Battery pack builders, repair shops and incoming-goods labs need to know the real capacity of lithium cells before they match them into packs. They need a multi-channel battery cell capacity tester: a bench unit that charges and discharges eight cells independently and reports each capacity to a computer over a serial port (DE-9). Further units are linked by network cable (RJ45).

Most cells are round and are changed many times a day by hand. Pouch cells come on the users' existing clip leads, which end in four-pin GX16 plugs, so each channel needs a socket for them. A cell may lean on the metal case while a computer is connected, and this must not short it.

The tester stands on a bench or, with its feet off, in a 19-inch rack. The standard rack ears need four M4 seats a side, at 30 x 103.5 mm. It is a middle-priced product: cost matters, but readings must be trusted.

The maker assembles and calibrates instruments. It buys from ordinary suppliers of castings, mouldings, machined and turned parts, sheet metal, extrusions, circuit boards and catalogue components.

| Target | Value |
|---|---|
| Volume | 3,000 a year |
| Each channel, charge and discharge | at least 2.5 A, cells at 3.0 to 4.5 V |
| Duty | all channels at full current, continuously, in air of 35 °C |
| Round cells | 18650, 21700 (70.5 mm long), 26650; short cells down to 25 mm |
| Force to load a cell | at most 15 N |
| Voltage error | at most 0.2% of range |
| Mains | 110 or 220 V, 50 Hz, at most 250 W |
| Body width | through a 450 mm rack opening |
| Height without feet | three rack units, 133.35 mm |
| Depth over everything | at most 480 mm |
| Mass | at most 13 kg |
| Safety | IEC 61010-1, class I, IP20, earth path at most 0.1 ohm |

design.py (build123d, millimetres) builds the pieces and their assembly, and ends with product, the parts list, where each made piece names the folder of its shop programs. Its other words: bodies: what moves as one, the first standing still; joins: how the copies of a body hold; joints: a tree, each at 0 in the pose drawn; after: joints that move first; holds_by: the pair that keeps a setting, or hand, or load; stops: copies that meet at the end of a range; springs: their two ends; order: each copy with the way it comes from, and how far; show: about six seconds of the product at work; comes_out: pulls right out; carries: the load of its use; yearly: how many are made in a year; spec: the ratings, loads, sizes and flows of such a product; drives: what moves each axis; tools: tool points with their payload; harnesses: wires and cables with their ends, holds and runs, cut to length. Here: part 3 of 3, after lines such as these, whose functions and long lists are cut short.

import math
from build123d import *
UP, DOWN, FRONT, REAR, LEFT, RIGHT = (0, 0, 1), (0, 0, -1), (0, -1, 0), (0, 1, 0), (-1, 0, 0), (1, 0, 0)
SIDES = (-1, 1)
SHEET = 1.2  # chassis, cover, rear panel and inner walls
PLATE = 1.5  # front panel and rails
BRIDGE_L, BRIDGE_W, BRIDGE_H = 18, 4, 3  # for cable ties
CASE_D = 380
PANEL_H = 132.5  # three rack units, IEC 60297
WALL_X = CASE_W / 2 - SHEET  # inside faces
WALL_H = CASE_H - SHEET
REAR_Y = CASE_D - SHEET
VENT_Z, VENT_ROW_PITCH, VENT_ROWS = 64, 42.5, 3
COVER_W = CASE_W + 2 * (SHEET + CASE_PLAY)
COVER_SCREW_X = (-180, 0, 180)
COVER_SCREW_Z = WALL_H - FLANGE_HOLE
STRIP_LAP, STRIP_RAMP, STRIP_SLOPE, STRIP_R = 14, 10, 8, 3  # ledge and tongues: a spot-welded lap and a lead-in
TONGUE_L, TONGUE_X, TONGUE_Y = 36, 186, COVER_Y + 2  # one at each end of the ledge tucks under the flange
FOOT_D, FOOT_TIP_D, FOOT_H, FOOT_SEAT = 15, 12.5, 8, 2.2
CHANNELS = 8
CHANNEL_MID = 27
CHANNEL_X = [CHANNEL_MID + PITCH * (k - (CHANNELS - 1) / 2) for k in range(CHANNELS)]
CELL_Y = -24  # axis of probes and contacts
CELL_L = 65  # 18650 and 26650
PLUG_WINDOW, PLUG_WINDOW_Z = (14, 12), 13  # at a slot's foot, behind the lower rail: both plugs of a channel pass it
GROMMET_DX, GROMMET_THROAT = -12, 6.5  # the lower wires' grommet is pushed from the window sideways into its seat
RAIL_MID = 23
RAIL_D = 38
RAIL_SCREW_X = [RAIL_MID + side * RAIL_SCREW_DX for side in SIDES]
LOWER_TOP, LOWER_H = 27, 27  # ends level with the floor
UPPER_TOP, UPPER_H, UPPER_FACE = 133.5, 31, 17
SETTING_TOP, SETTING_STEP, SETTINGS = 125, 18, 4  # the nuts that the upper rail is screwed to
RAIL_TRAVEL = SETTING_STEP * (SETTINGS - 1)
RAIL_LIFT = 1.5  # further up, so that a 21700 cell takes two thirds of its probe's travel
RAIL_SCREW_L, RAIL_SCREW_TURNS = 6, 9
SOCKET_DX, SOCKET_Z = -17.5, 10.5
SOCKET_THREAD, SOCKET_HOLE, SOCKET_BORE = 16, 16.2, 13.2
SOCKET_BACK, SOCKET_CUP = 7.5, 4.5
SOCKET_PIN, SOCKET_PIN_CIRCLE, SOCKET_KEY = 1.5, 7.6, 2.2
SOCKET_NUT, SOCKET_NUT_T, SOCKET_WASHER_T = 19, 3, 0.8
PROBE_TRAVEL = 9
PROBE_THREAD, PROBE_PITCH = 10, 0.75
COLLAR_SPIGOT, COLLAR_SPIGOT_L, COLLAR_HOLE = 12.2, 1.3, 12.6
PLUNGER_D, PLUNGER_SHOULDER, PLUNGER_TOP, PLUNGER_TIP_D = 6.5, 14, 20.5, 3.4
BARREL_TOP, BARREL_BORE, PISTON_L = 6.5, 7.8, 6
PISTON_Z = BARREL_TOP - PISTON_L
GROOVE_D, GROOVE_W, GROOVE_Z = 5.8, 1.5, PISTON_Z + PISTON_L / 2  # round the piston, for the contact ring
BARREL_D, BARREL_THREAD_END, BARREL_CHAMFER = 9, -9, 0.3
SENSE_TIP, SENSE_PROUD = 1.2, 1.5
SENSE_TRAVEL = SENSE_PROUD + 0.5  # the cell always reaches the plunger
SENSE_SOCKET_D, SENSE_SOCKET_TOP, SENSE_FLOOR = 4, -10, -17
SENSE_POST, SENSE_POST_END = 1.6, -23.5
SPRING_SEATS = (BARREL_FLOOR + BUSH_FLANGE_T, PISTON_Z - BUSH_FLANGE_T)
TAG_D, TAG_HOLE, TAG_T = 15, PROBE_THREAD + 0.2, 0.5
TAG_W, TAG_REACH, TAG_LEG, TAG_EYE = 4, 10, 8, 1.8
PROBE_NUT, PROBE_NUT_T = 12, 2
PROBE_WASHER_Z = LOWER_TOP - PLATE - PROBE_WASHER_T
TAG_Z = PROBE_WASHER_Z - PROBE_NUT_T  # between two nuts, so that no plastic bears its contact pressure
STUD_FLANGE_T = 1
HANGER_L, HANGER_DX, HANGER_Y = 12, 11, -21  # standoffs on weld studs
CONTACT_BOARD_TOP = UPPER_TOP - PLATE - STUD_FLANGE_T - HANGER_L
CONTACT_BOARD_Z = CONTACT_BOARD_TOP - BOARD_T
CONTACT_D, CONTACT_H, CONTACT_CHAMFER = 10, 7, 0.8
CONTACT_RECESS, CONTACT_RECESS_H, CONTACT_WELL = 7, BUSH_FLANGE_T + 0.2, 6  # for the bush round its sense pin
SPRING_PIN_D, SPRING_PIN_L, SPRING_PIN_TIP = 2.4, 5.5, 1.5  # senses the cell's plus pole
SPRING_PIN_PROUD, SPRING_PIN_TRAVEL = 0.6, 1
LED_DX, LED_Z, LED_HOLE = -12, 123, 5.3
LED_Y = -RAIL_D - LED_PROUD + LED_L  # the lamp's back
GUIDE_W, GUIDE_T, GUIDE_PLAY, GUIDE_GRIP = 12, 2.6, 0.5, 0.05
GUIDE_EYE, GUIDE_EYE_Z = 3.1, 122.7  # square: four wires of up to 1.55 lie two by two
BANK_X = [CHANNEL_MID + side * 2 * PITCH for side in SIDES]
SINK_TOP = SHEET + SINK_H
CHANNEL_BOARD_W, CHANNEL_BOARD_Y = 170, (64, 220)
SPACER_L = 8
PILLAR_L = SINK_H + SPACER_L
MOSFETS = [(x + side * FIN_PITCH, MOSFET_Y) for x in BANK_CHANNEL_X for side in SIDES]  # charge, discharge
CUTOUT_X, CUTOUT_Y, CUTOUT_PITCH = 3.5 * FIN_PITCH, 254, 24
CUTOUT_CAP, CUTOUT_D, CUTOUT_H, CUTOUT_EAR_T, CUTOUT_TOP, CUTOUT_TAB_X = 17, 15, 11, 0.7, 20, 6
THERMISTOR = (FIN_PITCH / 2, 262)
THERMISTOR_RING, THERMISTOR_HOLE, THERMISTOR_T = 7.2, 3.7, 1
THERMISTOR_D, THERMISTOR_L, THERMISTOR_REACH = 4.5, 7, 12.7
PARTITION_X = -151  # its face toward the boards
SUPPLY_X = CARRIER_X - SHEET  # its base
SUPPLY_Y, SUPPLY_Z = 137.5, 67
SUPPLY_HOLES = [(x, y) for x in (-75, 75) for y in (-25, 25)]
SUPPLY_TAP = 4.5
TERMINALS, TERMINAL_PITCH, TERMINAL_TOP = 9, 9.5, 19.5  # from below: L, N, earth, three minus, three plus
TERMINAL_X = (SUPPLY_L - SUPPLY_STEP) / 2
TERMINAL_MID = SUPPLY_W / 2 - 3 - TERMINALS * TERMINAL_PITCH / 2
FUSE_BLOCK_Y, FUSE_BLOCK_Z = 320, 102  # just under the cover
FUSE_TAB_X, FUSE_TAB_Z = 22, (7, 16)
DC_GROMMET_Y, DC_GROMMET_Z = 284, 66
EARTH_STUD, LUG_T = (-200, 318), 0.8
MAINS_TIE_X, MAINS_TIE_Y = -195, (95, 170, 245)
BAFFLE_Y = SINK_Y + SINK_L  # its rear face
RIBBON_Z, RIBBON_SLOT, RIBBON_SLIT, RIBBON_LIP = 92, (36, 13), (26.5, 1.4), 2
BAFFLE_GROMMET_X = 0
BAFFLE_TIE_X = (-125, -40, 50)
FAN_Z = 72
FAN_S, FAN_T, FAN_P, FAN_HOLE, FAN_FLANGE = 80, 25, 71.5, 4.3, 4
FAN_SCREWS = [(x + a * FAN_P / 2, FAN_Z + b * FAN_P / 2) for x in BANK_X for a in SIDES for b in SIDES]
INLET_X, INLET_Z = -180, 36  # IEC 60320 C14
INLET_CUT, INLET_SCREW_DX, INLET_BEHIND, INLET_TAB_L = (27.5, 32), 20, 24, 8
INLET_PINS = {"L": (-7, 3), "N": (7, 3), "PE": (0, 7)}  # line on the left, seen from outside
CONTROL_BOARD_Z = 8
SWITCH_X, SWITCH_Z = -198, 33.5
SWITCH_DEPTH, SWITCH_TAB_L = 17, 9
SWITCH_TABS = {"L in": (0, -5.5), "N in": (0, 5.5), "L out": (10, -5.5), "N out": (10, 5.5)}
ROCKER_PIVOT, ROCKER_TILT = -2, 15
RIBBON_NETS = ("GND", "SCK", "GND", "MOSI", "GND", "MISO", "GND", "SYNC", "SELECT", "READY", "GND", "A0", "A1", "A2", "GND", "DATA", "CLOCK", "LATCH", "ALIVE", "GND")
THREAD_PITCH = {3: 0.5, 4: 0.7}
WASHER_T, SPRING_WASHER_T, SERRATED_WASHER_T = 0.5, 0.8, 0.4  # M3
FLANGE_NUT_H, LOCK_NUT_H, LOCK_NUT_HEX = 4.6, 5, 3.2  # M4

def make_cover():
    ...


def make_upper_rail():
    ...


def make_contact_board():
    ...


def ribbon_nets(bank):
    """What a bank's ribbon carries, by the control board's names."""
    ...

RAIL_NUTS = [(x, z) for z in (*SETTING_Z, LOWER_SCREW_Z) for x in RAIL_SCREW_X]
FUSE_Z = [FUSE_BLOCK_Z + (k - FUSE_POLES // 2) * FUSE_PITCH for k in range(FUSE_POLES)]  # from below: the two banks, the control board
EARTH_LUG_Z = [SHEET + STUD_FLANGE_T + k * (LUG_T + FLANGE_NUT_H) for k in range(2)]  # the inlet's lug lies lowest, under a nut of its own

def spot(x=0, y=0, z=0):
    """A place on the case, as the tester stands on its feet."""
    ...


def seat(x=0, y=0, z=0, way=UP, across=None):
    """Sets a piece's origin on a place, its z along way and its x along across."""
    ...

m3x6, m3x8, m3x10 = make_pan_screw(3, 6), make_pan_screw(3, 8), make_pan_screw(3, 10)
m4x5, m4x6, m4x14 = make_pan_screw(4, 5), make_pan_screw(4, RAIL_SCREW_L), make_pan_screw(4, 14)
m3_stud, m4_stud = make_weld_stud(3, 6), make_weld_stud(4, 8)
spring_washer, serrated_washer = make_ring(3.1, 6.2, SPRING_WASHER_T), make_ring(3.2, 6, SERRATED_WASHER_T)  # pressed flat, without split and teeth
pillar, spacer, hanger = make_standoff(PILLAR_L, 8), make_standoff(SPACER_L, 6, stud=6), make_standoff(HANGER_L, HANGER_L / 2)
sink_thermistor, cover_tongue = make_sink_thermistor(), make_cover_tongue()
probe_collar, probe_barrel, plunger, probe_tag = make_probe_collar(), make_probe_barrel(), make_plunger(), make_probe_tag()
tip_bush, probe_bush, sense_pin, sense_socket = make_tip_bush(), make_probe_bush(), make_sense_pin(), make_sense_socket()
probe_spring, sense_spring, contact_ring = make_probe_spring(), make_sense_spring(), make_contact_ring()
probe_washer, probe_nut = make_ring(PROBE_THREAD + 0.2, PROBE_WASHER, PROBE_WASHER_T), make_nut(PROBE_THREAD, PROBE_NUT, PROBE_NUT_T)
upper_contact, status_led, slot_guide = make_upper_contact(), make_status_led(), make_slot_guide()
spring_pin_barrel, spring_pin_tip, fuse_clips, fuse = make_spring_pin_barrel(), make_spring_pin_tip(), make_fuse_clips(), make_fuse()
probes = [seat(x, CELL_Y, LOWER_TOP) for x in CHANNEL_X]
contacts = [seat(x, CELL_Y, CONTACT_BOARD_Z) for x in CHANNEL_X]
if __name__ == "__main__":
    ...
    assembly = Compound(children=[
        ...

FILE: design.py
        *[place * Pos(0, 0, SPRING_SEATS[0]) * probe_spring for place in probes],  # Probe spring
        *[place * Pos(0, 0, SENSE_FLOOR) * sense_spring for place in probes],  # Sense spring
        *[place * plunger for place in probes],  # Plunger
        *[place * Pos(0, 0, GROOVE_Z) * contact_ring for place in probes],  # Contact ring
        *[place * tip_bush for place in probes],  # Tip bush
        *[place * sense_pin for place in probes],  # Sense pin
        *[seat(x, CELL_Y, PROBE_WASHER_Z) * probe_washer for x in CHANNEL_X],  # Probe washer
        *[seat(x, CELL_Y, PROBE_WASHER_Z, DOWN) * probe_nut for x in CHANNEL_X],  # Probe nut
        *[seat(x, CELL_Y, TAG_Z) * probe_tag for x in CHANNEL_X],  # Probe tag
        *[seat(x, CELL_Y, TAG_Z - TAG_T, DOWN) * probe_nut for x in CHANNEL_X],  # Tag nut

        seat(RAIL_MID, 0, UPPER_TOP) * make_upper_rail(),  # Upper rail-1
        *[seat(x, -PLATE, SETTING_TOP, FRONT) * m4x6 for x in RAIL_SCREW_X],  # Clamp screw
        *[seat(x + HANGER_DX, HANGER_Y, UPPER_TOP - PLATE, DOWN) * m3_stud for x in CHANNEL_X],  # Hanger stud
        *[seat(x + HANGER_DX, HANGER_Y, CONTACT_BOARD_TOP) * hanger for x in CHANNEL_X],  # Hanger standoff
        *[seat(x + HANGER_DX, HANGER_Y, CONTACT_BOARD_Z, DOWN) * m3x6 for x in CHANNEL_X],  # Hanger screw
        seat(z=CONTACT_BOARD_Z) * make_contact_board(),  # Contact board-1
        *[place * upper_contact for place in contacts],  # Upper contact
        *[place * Pos(0, 0, -CONTACT_RECESS_H) * probe_bush for place in contacts],  # Probe bush
        *[place * spring_pin_barrel for place in contacts],  # Spring pin barrel
        *[place * spring_pin_tip for place in contacts],  # Spring pin tip
        *[seat(x + LED_DX, LED_Y, LED_Z, FRONT) * status_led for x in CHANNEL_X],  # Status LED
        *[seat(x) * slot_guide for x in CHANNEL_X],  # Slot guide

        seat() * make_cover(),  # Cover-1
        *[seat(side * TONGUE_X, TONGUE_Y, WALL_H, UP, LEFT) * cover_tongue for side in SIDES],  # Cover tongue
        *[seat(x, CASE_D + SHEET, COVER_SCREW_Z, REAR) * serrated_washer for x in COVER_SCREW_X],  # Cover washer
        *[seat(x, CASE_D + SHEET + SERRATED_WASHER_T, COVER_SCREW_Z, REAR) * m3x6 for x in COVER_SCREW_X],  # Cover screw
    ])


# Product

EACH = range(1, CHANNELS + 1)
PAIR = (1, 2)
LIGHT_GREY, DARK_GREY = "#d0d2cc paint", "#525c5f paint"
SOCKET = "GX16 panel socket, flange in front, 4 pins, 125 V, 5 A"
SWITCH = "lit rocker switch 31 x 25, green, cut-out 28.5 x 22, 2-pole, 16 A, 230 V"
FAN = "axial fan 80 x 80 x 25, brushless motor, 5 V 1.8 W, 64 m3/h"
SPRING_PIN = "spring-loaded contact pin for boards, barrel 2.4 x 5.5, stroke 1, 0.8 N, gold plated"
FUSE_BLOCK = "fuse block, 3 poles, for fuses 6.3 x 32, 30 A, 6.3 mm tabs"
FOOT = "rubber foot 15 x 8, screw hole M3, 5 kg"


def copies(name, count=CHANNELS):
    return [f"{name}-{k}" for k in range(1, count + 1)]


def made(folder, material, finish, **more):
    return {"folder": folder, "material": material, "finish": finish, **more}


def bought(name, material, finish, grams, *threads, **more):
    return {"bought": name, "material": material, "finish": finish, "grams": grams, **({"threads": list(threads)} if threads else {}), **more}


def thread(male, d, start, end, pitch=None, x=0, y=0):
    return {"male": male, "d": d, "pitch": pitch or THREAD_PITCH[d], "from": [x, y, start], "to": [x, y, end]}


def weld_stud(d, length, grams):
    return bought(f"weld stud M{d} x {length}, ISO 13918 PT, steel 4.8, copper plated", "mild steel S235", "copper plated steel", grams, thread(True, d, STUD_FLANGE_T, length))


def put(names, way=None, travel=20):
    return {"put": [names] if isinstance(names, str) else names, **({"from": way, "travel": travel} if way else {})}


def probe_steps(k):
    return [
        {"group": f"probe {k}", "steps": [
            put(f"Probe barrel-{k}"),
            put(f"Probe bush-{k}", UP, 35),
            put(f"Sense socket-{k}", UP, 35),
            put([f"Probe spring-{k}", f"Sense spring-{k}"], UP, 35),
            {"group": f"plunger {k}", "steps": [
                put(f"Plunger-{k}"),
                put(f"Contact ring-{k}", DOWN),  # opened over the piston; the barrel keeps it in its groove
                put(f"Tip bush-{k}", DOWN, 25),
                put(f"Sense pin-{k}", DOWN, 25),
                put(f"Probe bush-{k + CHANNELS}", DOWN),
            ]},
            put(f"@plunger {k}", UP),
            put(f"Probe collar-{k}", UP, 30),
        ]},
        put(f"@probe {k}", UP, 30),
    ]


def bank_steps(k):
    """A bank is built and tested on the bench. The board's holes hold the MOSFETs square while they are screwed down; their legs are soldered last."""
    def own(name, count):
        return copies(name, k * count)[-count:]

    each = len(MOSFETS)
    return [
        {"group": f"bank {k}", "steps": [
            put(f"Heat sink-{k}"),
            put(own("Board spacer", 2), UP),
            put([f"Thermal cutout-{k}", f"Sink thermistor-{k}"], UP),
            put([*own("Cutout screw", 2), f"Thermistor screw-{k}"], UP),
            put(own("Thermal pad", each), UP),
            {"group": f"stages {k}", "steps": [
                put(f"Channel board-{k}"),
                put(own("Charge MOSFET", each // 2) + own("Discharge MOSFET", each // 2), DOWN),
            ]},
            put(f"@stages {k}", UP, 30),
            put(own("Board pillar", 2), DOWN),
            put(own("Channel board screw", 4), UP),
            *[put(own(name, each), UP) for name in ("MOSFET bush", "MOSFET washer", "MOSFET lock washer", "MOSFET screw")],
        ]},
        put(f"@bank {k}", UP, 140),
    ]


def plug(board, ref, **more):
    return {"board": board, "ref": ref, **more}


def net(first, second):
    """A wire's net, by the names that it has at its two ends."""
    return first if first == second else f"{first}>{second}"


def wire_ends(on, by, out, pins, **more):
    middle = [sum(axis) / len(pins) for axis in zip(*pins.values())]
    return {"on": on, "by": by, "at": middle, "out": out, "pins": pins, **more}


def supply_ends(first, *names):
    """Mains, earth and minus leads lie in loops that let the supply rise 120, which brings all its terminal screws above the case; the fuse links pull off their tabs."""
    pins = {name: spot(SUPPLY_X - TERMINAL_TOP, SUPPLY_Y + TERMINAL_X, SUPPLY_Z - TERMINAL_MID + (k - TERMINALS // 2) * TERMINAL_PITCH) for k, name in enumerate(names, first)}
    return wire_ends("Power supply-1", "ring M3.5", REAR, pins, row=LEFT)


def fuse_ends(k):
    pins = {str(pole): spot(PARTITION_X - SHEET - sum(FUSE_TAB_Z) / 2, FUSE_BLOCK_Y + SIDES[k - 1] * FUSE_TAB_X, z) for pole, z in enumerate(FUSE_Z, 1)}
    return wire_ends(f"Fuse clips-{k}", "spade 6.3", LEFT, pins)


def mains_harnesses():
    inlet = {name: spot(INLET_X - x, CASE_D - INLET_BEHIND - INLET_TAB_L / 2, INLET_Z + y) for name, (x, y) in INLET_PINS.items()}
    switch = {name: spot(SWITCH_X - y, SWITCH_DEPTH + SWITCH_TAB_L / 2, SWITCH_Z + x) for name, (x, y) in SWITCH_TABS.items()}
    lugs = [{"on": "Earth stud-1", "by": "ring M4", "at": spot(*EARTH_STUD, z), "out": out, "row": UP} for z, out in zip(EARTH_LUG_Z, (FRONT, RIGHT))]
    earth = "0.75 mm2 green-yellow"
    return [
        {"name": "Mains", "after": SUPPLY_WIRED,
         "ends": {"inlet": wire_ends("Mains inlet-1", "spade 4.8", FRONT, {name: inlet[name] for name in ("L", "N")}),
                  "switch": wire_ends("Switch housing-1", "spade 6.3", REAR, switch),
                  "supply": supply_ends(0, "L", "N")},
         "holds": {f"t{k}": {"tie": "Partition-1", "at": spot(MAINS_TIE_X, y, 2 * SHEET + BRIDGE_H + 3), "along": REAR} for k, y in enumerate(MAINS_TIE_Y, 1)},
         # the switch's leads are long enough to be drawn out through its cut-out and pushed on in front of the panel
         "runs": [{"via": via, "cover": "sleeve"} for via in (["switch", 125, spot(-200, 60, 60), "t1", 77, "t2", 77, "t3"], ["t3", 150, spot(-212, 280, 22), spot(-208, 310, 36), "inlet"],
                                                              ["t2", 185, spot(-193, 225, 18), spot(-192, 280, 16), spot(-178, 290, 20), "supply"])],
         "wires": [["L", "inlet.L", "switch.L in", "0.75 mm2 brown", 2.1], ["N", "inlet.N", "switch.N in", "0.75 mm2 blue", 2.1],
                   ["L1", "switch.L out", "supply.L", "0.75 mm2 brown", 2.1], ["N1", "switch.N out", "supply.N", "0.75 mm2 blue", 2.1]]},
        {"name": "Inlet earth", "after": "Side nut-2",
         "ends": {"inlet": wire_ends("Mains inlet-1", "spade 4.8", FRONT, {"PE": inlet["PE"]}), "stud": lugs[0]},
         "runs": [["inlet", 110, spot(-196, 312, 42), spot(-206, 292, 18), "stud"]], "wires": [["PE", "inlet.PE", "stud.1", earth]]},
        {"name": "Supply earth", "after": SUPPLY_WIRED,
         "ends": {"supply": supply_ends(2, "PE"), "stud": {**lugs[1], "after": "Earth nut-1"}},
         "runs": [["supply", 190, spot(-160, 300, 36), spot(-158, 348, 30), spot(-162, 340, 12), spot(-174, 320, 9), "stud"]], "wires": [["PE", "supply.PE", "stud.1", earth]]},
    ]


def feed_harnesses():
    wall = spot(PARTITION_X, DC_GROMMET_Y, DC_GROMMET_Z)
    return [
        {"name": "Fuse links", "after": SUPPLY_WIRED,
         "ends": {"supply": supply_ends(6, "+1", "+2", "+3"), "fuses": fuse_ends(1)},
         "runs": [["supply", 80, spot(-194, 284, 98), "fuses"]],
         "wires": [["+7V5", f"supply.+{k}", f"fuses.{k}", "AWG12 red", amps] for k, amps in enumerate((12.5, 12.5, 1), 1)]},
        {"name": "Feed", "after": SUPPLY_WIRED,
         "ends": {"supply": supply_ends(3, "-1", "-2", "-3"), "fuses": fuse_ends(2),
                  **{f"bank{k}": plug(f"Channel board-{k}", "J9", after="Baffle screw-5") for k in PAIR},
                  "control": plug("Control board-1", "J1", after="Baffle screw-5")},
         "holds": {"fork": {"at": spot(PARTITION_X - 12, DC_GROMMET_Y, DC_GROMMET_Z), "along": RIGHT},
                   **{f"t{k}": {"tie": "Baffle-1", "at": spot(x, BAFFLE_Y - SHEET - BRIDGE_H - 5.2, DC_GROMMET_Z), "along": RIGHT, "after": "Baffle screw-5"}
                      for k, x in enumerate(BAFFLE_TIE_X, 1)}},
         "runs": [["supply", 150, spot(-190, 262, 50), spot(-208, 240, 50), spot(-208, 238, 72), spot(-196, 275, 68), "fork"], ["fuses", 130, spot(-194, 342, 88), spot(-184, 310, 68), "fork"],
                  ["fork", 42, wall, "t1", 90, "t2", 95, "t3", 115, "bank2"], ["t1", 115, "bank1"],
                  ["t2", 150, spot(BAFFLE_GROMMET_X - 6, BAFFLE_Y - 14, RIBBON_Z - 6), spot(BAFFLE_GROMMET_X, BAFFLE_Y, RIBBON_Z), spot(BAFFLE_GROMMET_X, BAFFLE_Y + 18, RIBBON_Z - 16), "control"]],
         "wires": [*[wire for k in PAIR for wire in (["+7V5", f"fuses.{k}", f"bank{k}.1", "AWG12 red", 12.5], ["GND", f"supply.-{k}", f"bank{k}.2", "AWG12 black", 12.5])],
                   ["+7V5", "fuses.3", "control.1", "AWG20 red", 1], ["GND", "supply.-3", "control.2", "AWG20 black", 1]]},
    ]


def bank_harnesses(k, x):
    board = f"Channel board-{k}"
    tabs = {str(pin): spot(x + CUTOUT_X + side * CUTOUT_TAB_X, CUTOUT_Y, SINK_TOP + (CUTOUT_H + CUTOUT_TOP) / 2) for pin, side in zip(PAIR, SIDES)}
    barrel = spot(x + THERMISTOR[0], THERMISTOR[1] - THERMISTOR_REACH, SINK_TOP + (THERMISTOR_D + THERMISTOR_T) / 2)
    return [
        {"name": f"Ribbon {k}", "after": "Baffle screw-5",
         "ends": {"bank": plug(board, "J10", exit=REAR), "control": plug("Control board-1", f"J{2 + k}", exit=FRONT)},
         # the grommet's slit leads the ribbon and does not clamp it
         "holds": {"baffle": {"by": f"Ribbon grommet-{k}", "at": spot(x, BAFFLE_Y - SHEET / 2, RIBBON_Z), "along": REAR, "row": RIGHT, "after": "Ribbon grommet-1"}},
         "runs": [["bank", 115, "baffle", 85, spot(x, BAFFLE_Y + 12, RIBBON_Z - 20), "control"]],
         "cables": [{"kind": "ribbon 20-way", "from": "bank", "to": "control",
                     "cores": [[net(ours, theirs), str(pin), str(pin), "grey", 0.2 if ours == "GND" else 0.01]
                               for pin, (ours, theirs) in enumerate(zip(RIBBON_NETS, ribbon_nets(k)), 1)]}]},
        {"name": f"Cutout {k}", "after": f"MOSFET screw-{k * len(MOSFETS)}",
         "ends": {"bank": plug(board, "J11"), "cutout": wire_ends(f"Thermal cutout-{k}", "spade 6.3", UP, tabs)},
         "runs": [["bank", 90, spot(x + CUTOUT_X, 222, 88), "cutout"]],
         "wires": [["+5V", "bank.1", "cutout.1", "AWG22 yellow", 0.2], ["COIL", "bank.2", "cutout.2", "AWG22 yellow", 0.2]]},
        {"name": f"Thermistor {k}", "after": f"MOSFET screw-{k * len(MOSFETS)}",
         "ends": {"bank": plug(board, "J12", out=REAR), "bead": {"on": f"Sink thermistor-{k}", "by": "lead", "at": barrel, "out": FRONT}},
         "runs": [["bead", 36, "bank"]],
         "wires": [[name, f"bead.{pin}", f"bank.{pin}", "AWG26 black PTFE", 0.001] for pin, name in zip(PAIR, ("TEMP", "GND"))]},
        {"name": f"Fan {k}", "after": "@rear",
         "ends": {"fan": {"on": f"Fan frame-{k}", "by": "lead", "at": spot(x, REAR_Y - FAN_FLANGE / 2, FAN_Z - FAN_S / 2), "out": DOWN},
                  "control": plug("Control board-1", f"J{4 + k}")},
         "runs": [["fan", 45, spot(x, 364, 22), "control"]],
         "wires": [["+5V", "fan.1", "control.1", "AWG26 red", 0.36], ["GND", "fan.2", "control.2", "AWG26 black", 0.36]]},
    ]


def channel_harnesses(k, x):
    board, n = f"Channel board-{(k + 3) // 4}", (k - 1) % 4 + 1
    off = SOCKET_PIN_CIRCLE / 2 * math.sqrt(0.5)
    cups = {str(pin): spot(x + SOCKET_DX + a * off, SOCKET_BACK + SOCKET_CUP - RAIL_D, SOCKET_Z + b * off) for pin, (a, b) in enumerate(((-1, -1), (-1, 1), (1, 1), (1, -1)), 1)}
    return [
        {"name": f"Lower {k}", "after": "Tag nut-1",
         "ends": {"board": plug(board, f"J{n}", after="@front", keyed="each lies in line with its slot"),
                  "socket": wire_ends(f"Socket pins-{k}", "solder", REAR, cups),
                  "tag": {"on": f"Probe tag-{k}", "by": "solder", "at": spot(x + TAG_REACH, CELL_Y + TAG_W / 2, TAG_Z + TAG_W / 2 - TAG_LEG), "out": REAR},
                  "post": {"on": f"Sense socket-{k}", "by": "solder", "at": spot(x, CELL_Y + SENSE_POST / 2, LOWER_TOP + SENSE_POST_END + 0.8), "out": REAR}},
         # the grommet is threaded on before the wires are terminated, and stays on the harness; it steadies them by friction and is no clamp
         "holds": {"panel": {"by": f"Panel grommet-{k}", "at": spot(x + GROMMET_DX, PLATE / 2, PLUG_WINDOW_Z), "along": REAR, "after": "Panel grommet-1"}},
         "runs": [["socket", 28, "panel"], ["tag", 37, "panel"], ["post", 29, "panel"], ["panel", 85, "board"]],
         "wires": [[f"SIP{n}", "board.6", "socket.1", "AWG20 red", 3], [f"SVP{n}", "board.5", "socket.2", "AWG22 white", 0.01],
                   [f"SVN{n}", "board.4", "socket.3", "AWG22 grey", 0.01], ["GND", "board.3", "socket.4", "AWG20 black", 3],
                   [f"VN{n}", "board.2", "post.1", "AWG22 blue", 0.01], ["GND", "board.1", "tag.1", "AWG20 black", 3]]},
        {"name": f"Upper {k}", "after": "Status LED-1",
         "ends": {"rail": plug("Contact board-1", f"J{k}", keyed="each lies at its slot"),
                  "board": plug(board, f"J{n + 4}", after="@front", keyed="each lies in line with its slot")},
         # the guide's eye carries the wires up and down with the rail, and they may slide in it
         "holds": {"guide": {"by": f"Slot guide-{k}", "at": spot(x, PLATE + GUIDE_PLAY + GUIDE_T / 2, GUIDE_EYE_Z), "along": REAR, "after": "Slot guide-1"}},
         "runs": [["rail", 27, "guide", 120, spot(x, 50, 112), "board"]],
         "wires": [[net(f"{name}{n}", f"{name}{k}"), f"board.{pin}", f"rail.{pin}", wire, amps] for pin, (name, wire, amps) in enumerate(
             (("IP", "AWG22 red", 3), ("VP", "AWG26 white", 0.01), ("LAMP", "AWG26 orange", 0.01), ("RUN", "AWG26 violet", 0.01)), 1)]},
    ]


M3X6 = {"bought": "ISO7045 M3x6"}
SERRATED_WASHER = bought("serrated lock washer M3, DIN 6798 A, 3.2 x 6 x 0.4", "zinc steel", "zinc steel", 0.06)
RAIL_SCREW = {"bought": f"ISO7045 M4x{RAIL_SCREW_L}", "finish": "nickel"}
FLANGE_NUT = bought("serrated flange nut M4, class 8, zinc plated", "steel, class 8", "zinc steel", 1.5, thread(False, 4, 0, FLANGE_NUT_H))
THIN_NUT = bought("thin panel nut M10x0.75, hexagon 12, 2 thick, brass", "brass", "nickel", 0.9, thread(False, PROBE_THREAD, 0, PROBE_NUT_T, PROBE_PITCH))
COLLAR_THREAD = thread(False, PROBE_THREAD, -COLLAR_SPIGOT_L, BARREL_TOP, PROBE_PITCH)
SUPPLY_WIRED = "Fuse block screw-1"  # the supply's terminals are tightened on the bench, before the partition goes into the case
PROBE_FORCE = 12  # N, both springs at full travel
CONTACT_BUSHES = copies("Probe bush", 3 * CHANNELS)[-CHANNELS:]
LOOSE = {f"clamp screw {k}": 360 * RAIL_SCREW_TURNS for k in PAIR}

product = {
    "name": "Eight-channel battery cell capacity tester",
    "yearly": 3000,
    "pieces": {
        "Chassis": made("chassis", "steel DC01", LIGHT_GREY),
        "Front panel": made("front_panel", "steel DC01", LIGHT_GREY),
        "Rear panel": made("rear_panel", "steel DC01", LIGHT_GREY),
        "Cover": made("cover", "steel DC01", LIGHT_GREY),
        "Cover ledge": made("cover_ledge", "steel DC01", LIGHT_GREY),
        "Cover tongue": made("cover_tongue", "steel DC01", LIGHT_GREY),
        "Partition": made("partition", "galvanised steel DX51D", "zinc steel"),
        "Supply carrier": made("supply_carrier", "galvanised steel DX51D", "zinc steel"),
        "Baffle": made("baffle", "galvanised steel DX51D", "zinc steel"),
        "Lower rail": made("lower_rail", "steel DC01", DARK_GREY),
        "Upper rail": made("upper_rail", "steel DC01", DARK_GREY),
        "Probe collar": made("probe_collar", "PC", "#d9d7d0 translucent plastic", threads=[COLLAR_THREAD]),
        "Probe barrel": made("probe_barrel", "brass C360", "gold", threads=[thread(True, PROBE_THREAD, BARREL_THREAD_END, BARREL_TOP, PROBE_PITCH)]),
        "Plunger": made("plunger", "brass C360", "gold"),
        "Sense pin": made("sense_pin", "brass C360", "gold"),
        "Sense socket": made("sense_socket", "brass C360", "gold"),
        "Tip bush": made("tip_bush", "acetal (POM)", "black plastic"),
        "Probe bush": made("probe_bush", "PEEK", "#b9a98c plastic"),  # bears the soldering of the sense wire and of the upper contact
        "Probe spring": made("probe_spring", "spring steel", "steel"),
        "Sense spring": made("sense_spring", "spring steel", "gold"),
        "Probe tag": made("probe_tag", "brass C260", "tin"),
        "Upper contact": made("upper_contact", "brass C360", "gold"),
        "Slot guide": made("slot_guide", "acetal (POM)", "black plastic"),
        "Heat sink": made("heat_sink", "aluminium 6063-T6", "aluminium"),
        "Contact board": made("contact_board", "FR4", "green"),
        "Channel board": made("channel_board", "FR4", "green"),
        "Control board": made("control_board", "FR4", "green"),

        "Socket shell": bought(SOCKET, "zinc alloy, nickel plated", "chrome", 7.5, thread(True, SOCKET_THREAD, 0, -SOCKET_BACK, 1)),
        "Socket insert": bought(SOCKET, "phenolic", "black plastic", 1.2),
        "Socket pins": bought(SOCKET, "brass, silver plated", "silver", 1),
        "Socket washer": bought("lock washer 16.2 x 19 x 0.8", "spring steel", "nickel", 0.5),
        "Socket nut": bought("panel nut M16x1, hexagon 19, 3 thick, brass", "brass", "nickel", 2.7, thread(False, SOCKET_THREAD, 0, SOCKET_NUT_T, 1)),
        "Contact ring": bought("canted coil contact spring, open ring, coil 1.2, for a 7.8 bore, gold plated, 10 A, under 1 N to slide", "beryllium copper", "gold", 0.04, flexible=True),
        "Spring pin barrel": bought(SPRING_PIN, "brass", "gold", 0.15),
        "Spring pin tip": bought(SPRING_PIN, "brass", "gold", 0.08),
        "Status LED": bought("LED 5 mm, red, smoked lens, legs bent, 2 V 10 mA", "epoxy", "#2b3436 plastic", 0.3),
        "Switch housing": bought(SWITCH, "pa66", "black plastic", 11.2),

        "Switch rocker": bought(SWITCH, "pc", "#0b5a3a plastic", 3.8),
        "Mains inlet": bought("IEC appliance inlet C14, 10 A, with ceramic fuse T4 A H 5 x 20, screwed, 4.8 mm tabs", "pa6", "black plastic", 18),
        "Power supply": bought("enclosed power supply 7.5 V 200 W, 26.7 A, 88 to 264 V AC, 215 x 115 x 30", "aluminium", "aluminium", 720, *[thread(False, 4, 0, SUPPLY_TAP, x=x, y=y) for x, y in SUPPLY_HOLES]),
        "Terminal cover": bought("snap-on cover for a barrier strip, 9 poles at 9.5, clear", "PC V0", "clear", 1.8, flexible=True),
        "Fuse block": bought(FUSE_BLOCK, "PBT-GF30 V0", "black plastic", 12),
        "Fuse clips": bought(FUSE_BLOCK, "phosphor bronze", "tin", 5, flexible=True),
        "Bank fuse": bought("ceramic fuse 6.3 x 32, F16 A", "ceramic", "white plastic", 2.5),
        "Control fuse": bought("ceramic fuse 6.3 x 32, T3.15 A", "ceramic", "white plastic", 2.5),
        "Fan frame": bought(FAN, "pbt, glass-filled", "black plastic", 43.5),
        "Fan rotor": bought(FAN, "pbt, glass-filled, on a steel ring magnet", "dark grey plastic", 30),
        "Fan guard": bought("wire finger guard 80 mm, holes at 71.5", "steel", "chrome", 17),
        "Charge MOSFET": bought("P-channel MOSFET IRF4905, TO-220, 55 V", "epoxy and copper", "black plastic", 2),
        "Discharge MOSFET": bought("N-channel MOSFET IRLZ44N, TO-220, 55 V", "epoxy and copper", "black plastic", 2),
        "Thermal pad": bought("insulating thermal pad TO-220, 13 x 19 x 0.3, 3 W/m K", "silicone on glass cloth", "grey rubber", 0.15),  # keeps a case at 80 C at 15 W
        "MOSFET bush": bought("insulating shoulder washer TO-220, M3", "PPS-GF40", "white plastic", 0.05),
        "Thermal cutout": bought("bimetal disc thermostat, 85 C, opens when hot, 10 A, fixed bracket", "phenolic", "black plastic", 6),
        "Sink thermistor": bought("NTC thermistor 10k, B 3984 K, insulated, in a ring lug for M3, with leads, to 150 C", "copper", "tin", 1.5),
        "Link port": bought("RJ45 jack 8P8C, right-angle, for boards", "pbt", "black plastic", 3),
        "Serial port": bought("D-sub DE-9 socket, right-angle, for boards, with jack posts", "steel", "nickel", 9),
        "Foot": bought(FOOT, "rubber", "black rubber", 1.2),
        "Foot washer": bought(FOOT, "zinc steel", "zinc steel", 0.4),
        "Panel grommet": bought("rubber grommet for an 8 mm hole, 8 x 5, 1.5 mm panel", "rubber", "black rubber", 0.5, flexible=True),
        "Wall grommet": bought("rubber grommet for a 16 mm hole, 16 x 12, 1.5 mm panel", "rubber", "black rubber", 1.3, flexible=True),
        "Ribbon grommet": bought("split rubber grommet for flat cable, 20-way, for a slot 36 x 13, 1.2 mm panel", "rubber", "black rubber", 3.5, flexible=True),

        "Earth stud": weld_stud(4, 16, 1.4),
        "Side stud": weld_stud(4, 8, 0.8),
        "Panel stud": weld_stud(4, 8, 0.8),
        "Hanger stud": weld_stud(3, 6, 0.35),
        "Earth nut": FLANGE_NUT,
        "Side nut": FLANGE_NUT,
        "Panel nut": FLANGE_NUT,
        "Rail nut": {"bought": "CLINCH M4"},
        "Ear nut": {"bought": "CLINCH M4"},
        "Fan nut": {"bought": "ISO10511 M4"},
        "Probe nut": THIN_NUT,
        "Tag nut": THIN_NUT,
        "Probe washer": bought("insulating washer M10, 10.2 x 16 x 1", "phenolic laminate", "brown plastic", 0.2),
        "MOSFET lock washer": bought("spring lock washer M3, DIN 127 B, 3.1 x 6.2 x 0.8", "zinc steel", "zinc steel", 0.1),
        "MOSFET washer": {"bought": "ISO7089 M3"},
        "Rear washer": SERRATED_WASHER,
        "Cover washer": SERRATED_WASHER,
        "Control post": {"bought": f"STANDOFF M3x{CONTROL_BOARD_Z}"},
        "Board pillar": bought("hexagon standoff M3 x 50, female-female, 5.5 across flats, brass", "brass", "brass", 10.4, thread(False, 3, 0, 8), thread(False, 3, PILLAR_L, PILLAR_L - 8)),
        "Board spacer": bought("male-female hexagon standoff M3 x 8 + 6, 5.5 across flats, brass", "brass", "brass", 1.8, thread(True, 3, 0, -6), thread(False, 3, SPACER_L, SPACER_L - 6)),
        "Hanger standoff": bought("hexagon standoff M3 x 12, female-female, 5.5 across flats, brass", "brass", "brass", 2.1, thread(False, 3, 0, HANGER_L)),
        **dict.fromkeys(("Foot screw", "Cutout screw", "Pillar screw", "Channel board screw", "Control board screw", "Partition screw", "Baffle screw",
                         "Thermistor screw", "Carrier screw", "Fuse block screw", "Rear screw", "Rear floor screw", "Hanger screw", "Cover screw"), M3X6),
        "Sink screw": {"bought": "ISO7045 M3x8"},
        "MOSFET screw": {"bought": "ISO7045 M3x10"},
        "Inlet screw": {"bought": "ISO10642 M3x8"},
        "Supply screw": {"bought": "ISO7045 M4x5"},
        "Fan screw": {"bought": "ISO7045 M4x14"},
        "Lower rail screw": RAIL_SCREW,
        "Clamp screw": RAIL_SCREW,
    },
    "bodies": {
        "case": ["Chassis-1"],
        "upper rail": ["Upper rail-1", "Contact board-1", *[f"{name}-{k}" for k in EACH for name in (
            "Hanger stud", "Hanger standoff", "Hanger screw", "Upper contact", "Spring pin barrel", "Status LED", "Slot guide")], *CONTACT_BUSHES],
        **{f"spring pin {k}": [f"Spring pin tip-{k}"] for k in EACH},
        **{f"clamp screw {k}": [f"Clamp screw-{k}"] for k in PAIR},
        **{f"plunger {k}": [f"Plunger-{k}", f"Contact ring-{k}", f"Tip bush-{k}", f"Probe bush-{k + CHANNELS}"] for k in EACH},
        **{f"sense pin {k}": [f"Sense pin-{k}"] for k in EACH},
        "rocker": ["Switch rocker-1"],
        **{f"fan rotor {k}": [f"Fan rotor-{k}"] for k in PAIR},
    },
    "joins": [
        # studs are welded by capacitor discharge, ledge and tongues by spots
        *[["Chassis-1", stud, "weld"] for stud in ("Earth stud-1", *copies("Side stud", 2))],
        *[["Front panel-1", stud, "weld"] for stud in copies("Panel stud", 2)],
        *[["Upper rail-1", stud, "weld"] for stud in copies("Hanger stud")],
        ["Cover ledge-1", "Front panel-1", "weld"],
        *[[tongue, "Cover-1", "weld"] for tongue in copies("Cover tongue", 2)],
        # posts and nuts are self-clinching: the sheet flows into their undercuts and knurls
        *[[post, "Chassis-1", "press"] for post in copies("Control post", 4)],
        *[[nut, "Front panel-1", "press"] for nut in copies("Rail nut", len(RAIL_NUTS)) + copies("Ear nut", 4)],
        ["Switch housing-1", "Front panel-1", "snap"],
        *[[f"Socket insert-{k}", f"Socket {part}-{k}", "press"] for k in EACH for part in ("shell", "pins")],
        *[[f"Probe bush-{k}", f"Probe barrel-{k}", "press"] for k in EACH],
        *[[f"Sense socket-{k}", f"Probe bush-{k}", "press"] for k in EACH],
        *[[f"Probe bush-{k + CHANNELS}", f"Plunger-{k}", "press"] for k in EACH],
        *[[f"Tip bush-{k}", f"Plunger-{k}", "press"] for k in EACH],
        *[[bush, f"Upper contact-{k}", "press"] for k, bush in zip(EACH, CONTACT_BUSHES)],
        # reflowed on the board's underside; the cell presses the contact onto its pad
        *[[part, "Contact board-1", "solder"] for part in copies("Spring pin barrel") + copies("Upper contact")],
        ["Terminal cover-1", "Power supply-1", "snap"],
        *[[fuse, clips, "clamp"] for fuse in (*copies("Bank fuse", 2), "Control fuse-1") for clips in copies("Fuse clips", 2)],
        *[[guide, "Contact board-1", "snap"] for guide in copies("Slot guide")],
        *[[led, "Contact board-1", "solder"] for led in copies("Status LED")],
        *[[f"{name} MOSFET-{k}", f"Channel board-{(k + 3) // 4}", "solder"] for k in EACH for name in ("Charge", "Discharge")],
        *[[port, "Control board-1", "solder"] for port in ("Serial port-1", *copies("Link port", 2))],
    ],
    "joints": [
        # With its screws out of their nuts the rail runs on its guides; the tab slots bridge the step from nut to nut.
        # The screws then go into whichever of the four pairs of nuts the slots reach; the joints name the top pair only
        {"name": "rail height", "type": "slide", "on": "case", "moves": "upper rail", "at": spot(CHANNEL_MID, PLATE / 2, GUIDE_EYE_Z), "axis": UP,
         "range": [-RAIL_TRAVEL, RAIL_LIFT], "after": LOOSE, "holds_by": ["Upper rail-1", "Front panel-1"]},
        *[{"name": f"clamp screw {k}", "type": "screw", "on": "case", "moves": f"clamp screw {k}", "at": spot(x, 0, SETTING_TOP), "axis": FRONT,
           "pitch": THREAD_PITCH[4], "range": [0, 360 * RAIL_SCREW_TURNS], "comes_out": True} for k, x in zip(PAIR, RAIL_SCREW_X)],
        *[{"name": f"probe {k}", "type": "slide", "on": "case", "moves": f"plunger {k}", "at": spot(x, CELL_Y, LOWER_TOP + PISTON_Z), "axis": UP,
           "range": [-PROBE_TRAVEL, 0]} for k, x in zip(EACH, CHANNEL_X)],
        *[{"name": f"sense {k}", "type": "slide", "on": f"plunger {k}", "moves": f"sense pin {k}", "at": spot(x, CELL_Y, LOWER_TOP + PLUNGER_SHOULDER), "axis": UP,
           "range": [-SENSE_TRAVEL, 0]} for k, x in zip(EACH, CHANNEL_X)],
        *[{"name": f"upper sense {k}", "type": "slide", "on": "upper rail", "moves": f"spring pin {k}", "at": spot(x, CELL_Y, CONTACT_BOARD_Z - SPRING_PIN_L), "axis": UP,
           "range": [0, SPRING_PIN_TRAVEL]} for k, x in zip(EACH, CHANNEL_X)],
        {"name": "power", "type": "hinge", "on": "case", "moves": "rocker", "at": spot(SWITCH_X, -ROCKER_PIVOT, SWITCH_Z), "axis": LEFT,
         "range": [0, 2 * ROCKER_TILT], "holds_by": ["Switch rocker-1", "Switch housing-1"]},
        # a rotor runs on its own motor's shaft and bearings
        *[{"name": f"fan {k}", "type": "hinge", "on": "case", "moves": f"fan rotor {k}", "at": spot(x, REAR_Y, FAN_Z), "axis": FRONT} for k, x in zip(PAIR, BANK_X)],
    ],
    "stops": [
        *[{"joint": "rail height", "at": RAIL_LIFT, "between": [guide, "Front panel-1"]} for guide in copies("Slot guide")],
        *[{"joint": "rail height", "at": -RAIL_TRAVEL, "between": [guide, "Chassis-1"]} for guide in copies("Slot guide")],
        *[{"joint": f"probe {k}", "at": 0, "between": [f"Plunger-{k}", f"Probe collar-{k}"]} for k in EACH],
        *[{"joint": f"probe {k}", "at": -PROBE_TRAVEL, "between": [f"Plunger-{k}", f"Probe barrel-{k}"]} for k in EACH],
        *[{"joint": f"sense {k}", "at": 0, "between": [f"Sense pin-{k}", f"Tip bush-{k}"]} for k in EACH],
        *[{"joint": f"sense {k}", "at": -SENSE_TRAVEL, "between": [f"Sense pin-{k}", f"Probe bush-{k + CHANNELS}"]} for k in EACH],
        *[{"joint": f"upper sense {k}", "at": end, "between": [f"Spring pin tip-{k}", f"Spring pin barrel-{k}"]} for k in EACH for end in (0, SPRING_PIN_TRAVEL)],
    ],
    "springs": [
        *[{"copy": f"Probe spring-{k}", "from": ["case", spot(x, CELL_Y, LOWER_TOP + SPRING_SEATS[0])], "to": [f"plunger {k}", spot(x, CELL_Y, LOWER_TOP + SPRING_SEATS[1])]} for k, x in zip(EACH, CHANNEL_X)],
        *[{"copy": f"Sense spring-{k}", "from": ["case", spot(x, CELL_Y, LOWER_TOP + SENSE_FLOOR)], "to": [f"sense pin {k}", spot(x, CELL_Y, LOWER_TOP + PISTON_Z)]} for k, x in zip(EACH, CHANNEL_X)],
    ],
    "drives": [{"joint": f"fan {k}", "by": [f"Fan frame-{k}", f"Fan rotor-{k}"], "rated": 0.003, "peak": 0.006, "speed": 18000, "brake": False} for k in PAIR],
    "tools": [{"on": f"Plunger-{k}", "at": spot(x, CELL_Y, LOWER_TOP + PLUNGER_TOP), "payload_kg": 0.1} for k, x in zip(EACH, CHANNEL_X)],  # a 26650 cell
    "carries": [{"on": ["Upper rail-1"], "newtons": CHANNELS * PROBE_FORCE, "way": UP}],  # eight cells, with their probes pressed home; the two clamp screws hold it
    # Mains, 110 or 220 V, 2.1 A: fused inlet, two-pole switch, supply; earth goes to the floor stud first.
    # Serrated nuts and washers on bare faces bond both panels and the cover to the chassis.
    # Mains ends in sleeved rings on the supply's lowest terminals, under a cover, so that no loose lead can reach the output.
    # The output floats (SELV): a cell whose plus pole touches a rail or a socket's shell is not shorted.
    # The three data ports lie behind an isolator, on an isolated 5 V, 0.1 A of their own, so that no computer or further unit earths it.
    # 7.5 V from the supply through the fuse block: 12.5 A to each channel board (F16 A), 1 A to the control board (T3.15 A).
    # 5 V from the control board: 0.36 A to each fan. A ribbon carries each bank's data.
    # 5 V from each channel board's regulator: 0.16 A through its sink's cut-out to its four relays, 10 mA to each lamp.
    # The same 5 V: 0.25 mA through the sink's thermistor, which its converter reads.
    # A channel, 5 V, 3 A: the lower harness reaches socket and probe (minus), the upper one contact (plus) and lamp.
    # Holder and socket have a relay and two sense wires each, and share only the minus; the holder's plus wires are fused at the cell (4 A and 0.5 A).
    # Each black wire of a lower harness has an axial 5 A fuse, spliced in under a sleeve between panel grommet and board; minus sense wires end in 1 kilohm.
    # Each pair of sense wires has 1 megohm across it, on the cell's side of the 1 kilohm; once a second, with the current halted, the channel compares them with its current leads.
    "harnesses": [
        *mains_harnesses(),
        *feed_harnesses(),
        *[harness for k, x in zip(PAIR, BANK_X) for harness in bank_harnesses(k, x)],
        *[harness for k, x in zip(EACH, CHANNEL_X) for harness in channel_harnesses(k, x)],
    ],
    "order": [
        put("Chassis-1"),
        put("Earth stud-1", UP),
        put("Side stud-1", RIGHT),
        put("Side stud-2", LEFT),
        put(copies("Control post", 4), DOWN),
        put(copies("Foot", 4) + copies("Foot washer", 4), DOWN),
        put(copies("Foot screw", 4), DOWN),

        {"group": "supply", "steps": [
            put("Partition-1"),
            put("Wall grommet-1", RIGHT),
            {"group": "carrier", "steps": [put("Supply carrier-1"), put("Power supply-1", LEFT, 40), put(copies("Supply screw", 4), RIGHT)]},
            put("@carrier", UP, 140),
            put("Carrier screw-3", RIGHT),
            put(["Fuse block-1", *copies("Fuse clips", 2)], LEFT),
            put(copies("Fuse block screw", 2), LEFT),
            put("Terminal cover-1", LEFT),
            put([*copies("Bank fuse", 2), "Control fuse-1"], LEFT),
        ]},
        put("@supply", UP, 140),
        put(copies("Partition screw", 2) + copies("Carrier screw", 2), DOWN),

        *[step for k in PAIR for step in bank_steps(k)],
        put(copies("Sink screw", 8) + copies("Pillar screw", 4), DOWN),

        {"group": "rear", "steps": [
            put("Rear panel-1"),
            put(copies("Fan frame", 2) + copies("Fan rotor", 2), FRONT, 40),
            put(copies("Fan guard", 2), REAR),
            put(copies("Fan screw", 8), REAR),
            *[{"put": [f"Fan nut-{k}"], "path": [[0, -8, 0], [0, 0, math.copysign(12, z - FAN_Z)]]} for k, (x, z) in enumerate(FAN_SCREWS, 1)],
            put("Mains inlet-1", REAR, 40),
            put(copies("Inlet screw", 2), REAR),
        ]},
        {"group": "control", "steps": [put("Control board-1"), put(["Serial port-1", *copies("Link port", 2)], UP)]},
        put("@control", UP, 140),
        put(copies("Control board screw", 4), UP),
        put("Baffle-1", UP, 140),
        put("Wall grommet-2", REAR),
        put(copies("Baffle screw", 4), UP),
        {"put": ["Baffle screw-5"], "path": [[15, 0, 0], [0, 0, 70]]},
        put(copies("Ribbon grommet", 2), REAR),
        put("@rear", REAR, 50),
        put(copies("Rear washer", 4), REAR),
        put(copies("Rear screw", 4), REAR),
        put(copies("Rear floor screw", 2), DOWN),

        {"group": "front", "steps": [
            put("Front panel-1"),
            put("Cover ledge-1", REAR),
            put(copies("Panel stud", 2), REAR),
            put(copies("Rail nut", len(RAIL_NUTS)), REAR, 30),
            put(["Ear nut-1", "Ear nut-2"], RIGHT),
            put(["Ear nut-3", "Ear nut-4"], LEFT),
            # the upper rail goes on first: its plugs pass the windows, and its wires slide up the slots and sideways into the guides
            {"group": "upper rail", "steps": [
                put("Upper rail-1"),
                put(copies("Hanger stud"), DOWN, 35),
                put(copies("Hanger standoff"), DOWN, 35),
                {"group": "contacts", "steps": [
                    put("Contact board-1"),
                    put(copies("Spring pin barrel") + copies("Spring pin tip"), DOWN),
                    *[step for k, bush in zip(EACH, CONTACT_BUSHES) for step in (
                        {"group": f"contact {k}", "steps": [put(f"Upper contact-{k}"), put(bush, UP)]}, put(f"@contact {k}", DOWN))],
                    put(copies("Status LED"), UP),
                ]},
                {"put": ["@contacts"], "path": [[0, 2.5, 0], [0, 0, -35]]},
                put(copies("Hanger screw"), DOWN),
            ]},
            put("@upper rail", FRONT, 50),
            put(copies("Clamp screw", 2), FRONT),
            put(copies("Slot guide"), REAR, 45),
            {"group": "lower rail", "steps": [
                put("Lower rail-1"),
                put(copies("Socket shell") + copies("Socket insert") + copies("Socket pins"), FRONT),
                put(copies("Socket washer"), REAR, 40),
                put(copies("Socket nut"), REAR, 40),
                *[step for k in EACH for step in probe_steps(k)],
                put(copies("Probe washer"), DOWN, 30),
                put(copies("Probe nut"), DOWN, 30),
                put(copies("Probe tag"), DOWN, 30),
                put(copies("Tag nut"), DOWN, 30),
            ]},
            put("@lower rail", FRONT, 50),
            put(copies("Lower rail screw", 2), FRONT),
            {"put": copies("Panel grommet"), "path": [[-GROMMET_DX, 0, 0], [0, 20, 0]]},
        ]},
        put("@front", FRONT, 50),
        {"put": copies("Panel nut", 2), "path": [[0, 35, 0], [0, 0, 110]]},
        *[{"put": [f"Side nut-{k}"], "path": [[-15 * side, 0, 0], [0, 20, 0], [0, 0, 50]]} for k, side in zip(PAIR, SIDES)],
        put("Earth nut-1", UP, 140),
        put("Earth nut-2", UP, 140),
        put(["Switch housing-1", "Switch rocker-1"], FRONT, 45),

        {"group": "cover", "steps": [put("Cover-1"), put(copies("Cover tongue", 2), DOWN)]},
        {"put": ["@cover"], "path": [[0, STRIP_RAMP, 0], [0, 0, 30]]},
        put(copies("Cover washer", 3), REAR),
        put(copies("Cover screw", 3), REAR),
    ],
    "show": [
        {"move": LOOSE, "seconds": 0.6},
        {"move": {"rail height": -RAIL_TRAVEL}, "seconds": 1},
        {"move": {"rail height": 0}, "seconds": 1},
        {"move": dict.fromkeys(LOOSE, 0), "seconds": 0.6},
        {"move": {f"sense {k}": -SENSE_PROUD for k in EACH}, "seconds": 0.3},
        {"move": {f"probe {k}": -2 * PROBE_TRAVEL / 3 for k in EACH}, "seconds": 0.8},
        {"move": {f"upper sense {k}": SPRING_PIN_PROUD for k in EACH}, "seconds": 0.2},
        {"move": {"power": 2 * ROCKER_TILT}, "seconds": 0.4},
        {"light": True, "seconds": 0.4},
        {"move": {f"fan {k}": 2880 for k in PAIR}, "seconds": 2, "steady": True},
    ],
    "spec": {
        "size": [COVER_W, None, PANEL_H + FOOT_H],
        "grams": 11500,
        "volts": 220, "amps": 1, "hz": 50, "watts": 224, "watts_lost": 145, "ka": 1.5, "cooling": "AF", "ip": 20,
        "mates": [["Plunger-1", "cell cradle 18650", spot(CHANNEL_X[0], CELL_Y, CONTACT_BOARD_Z - CONTACT_H - CELL_L / 2), UP],  # the cell stands free between probe and contact, with no trough round it
                  ["Socket shell-1", "M16x1"], ["Mains inlet-1", "IEC 60320 C14"], ["Link port-1", "RJ45"], ["Serial port-1", "DE-9"]],
        "flows": [{"of": "air", "in": spot(WALL_X - SHEET, sum(CHANNEL_BOARD_Y) / 2, VENT_Z),  # from the side vents through the fins to the fans
                   "out": spot(BANK_X[1] + FAN_S / 4, CASE_D - SHEET / 2, FAN_Z + FAN_S / 4)}],
        # no latch: the cell is pressed down on its probe and tipped out
        "swap": {"pull": FRONT, "grip": "the cell", "release": "probe 1", "live": True, "tools": False},
    },
}
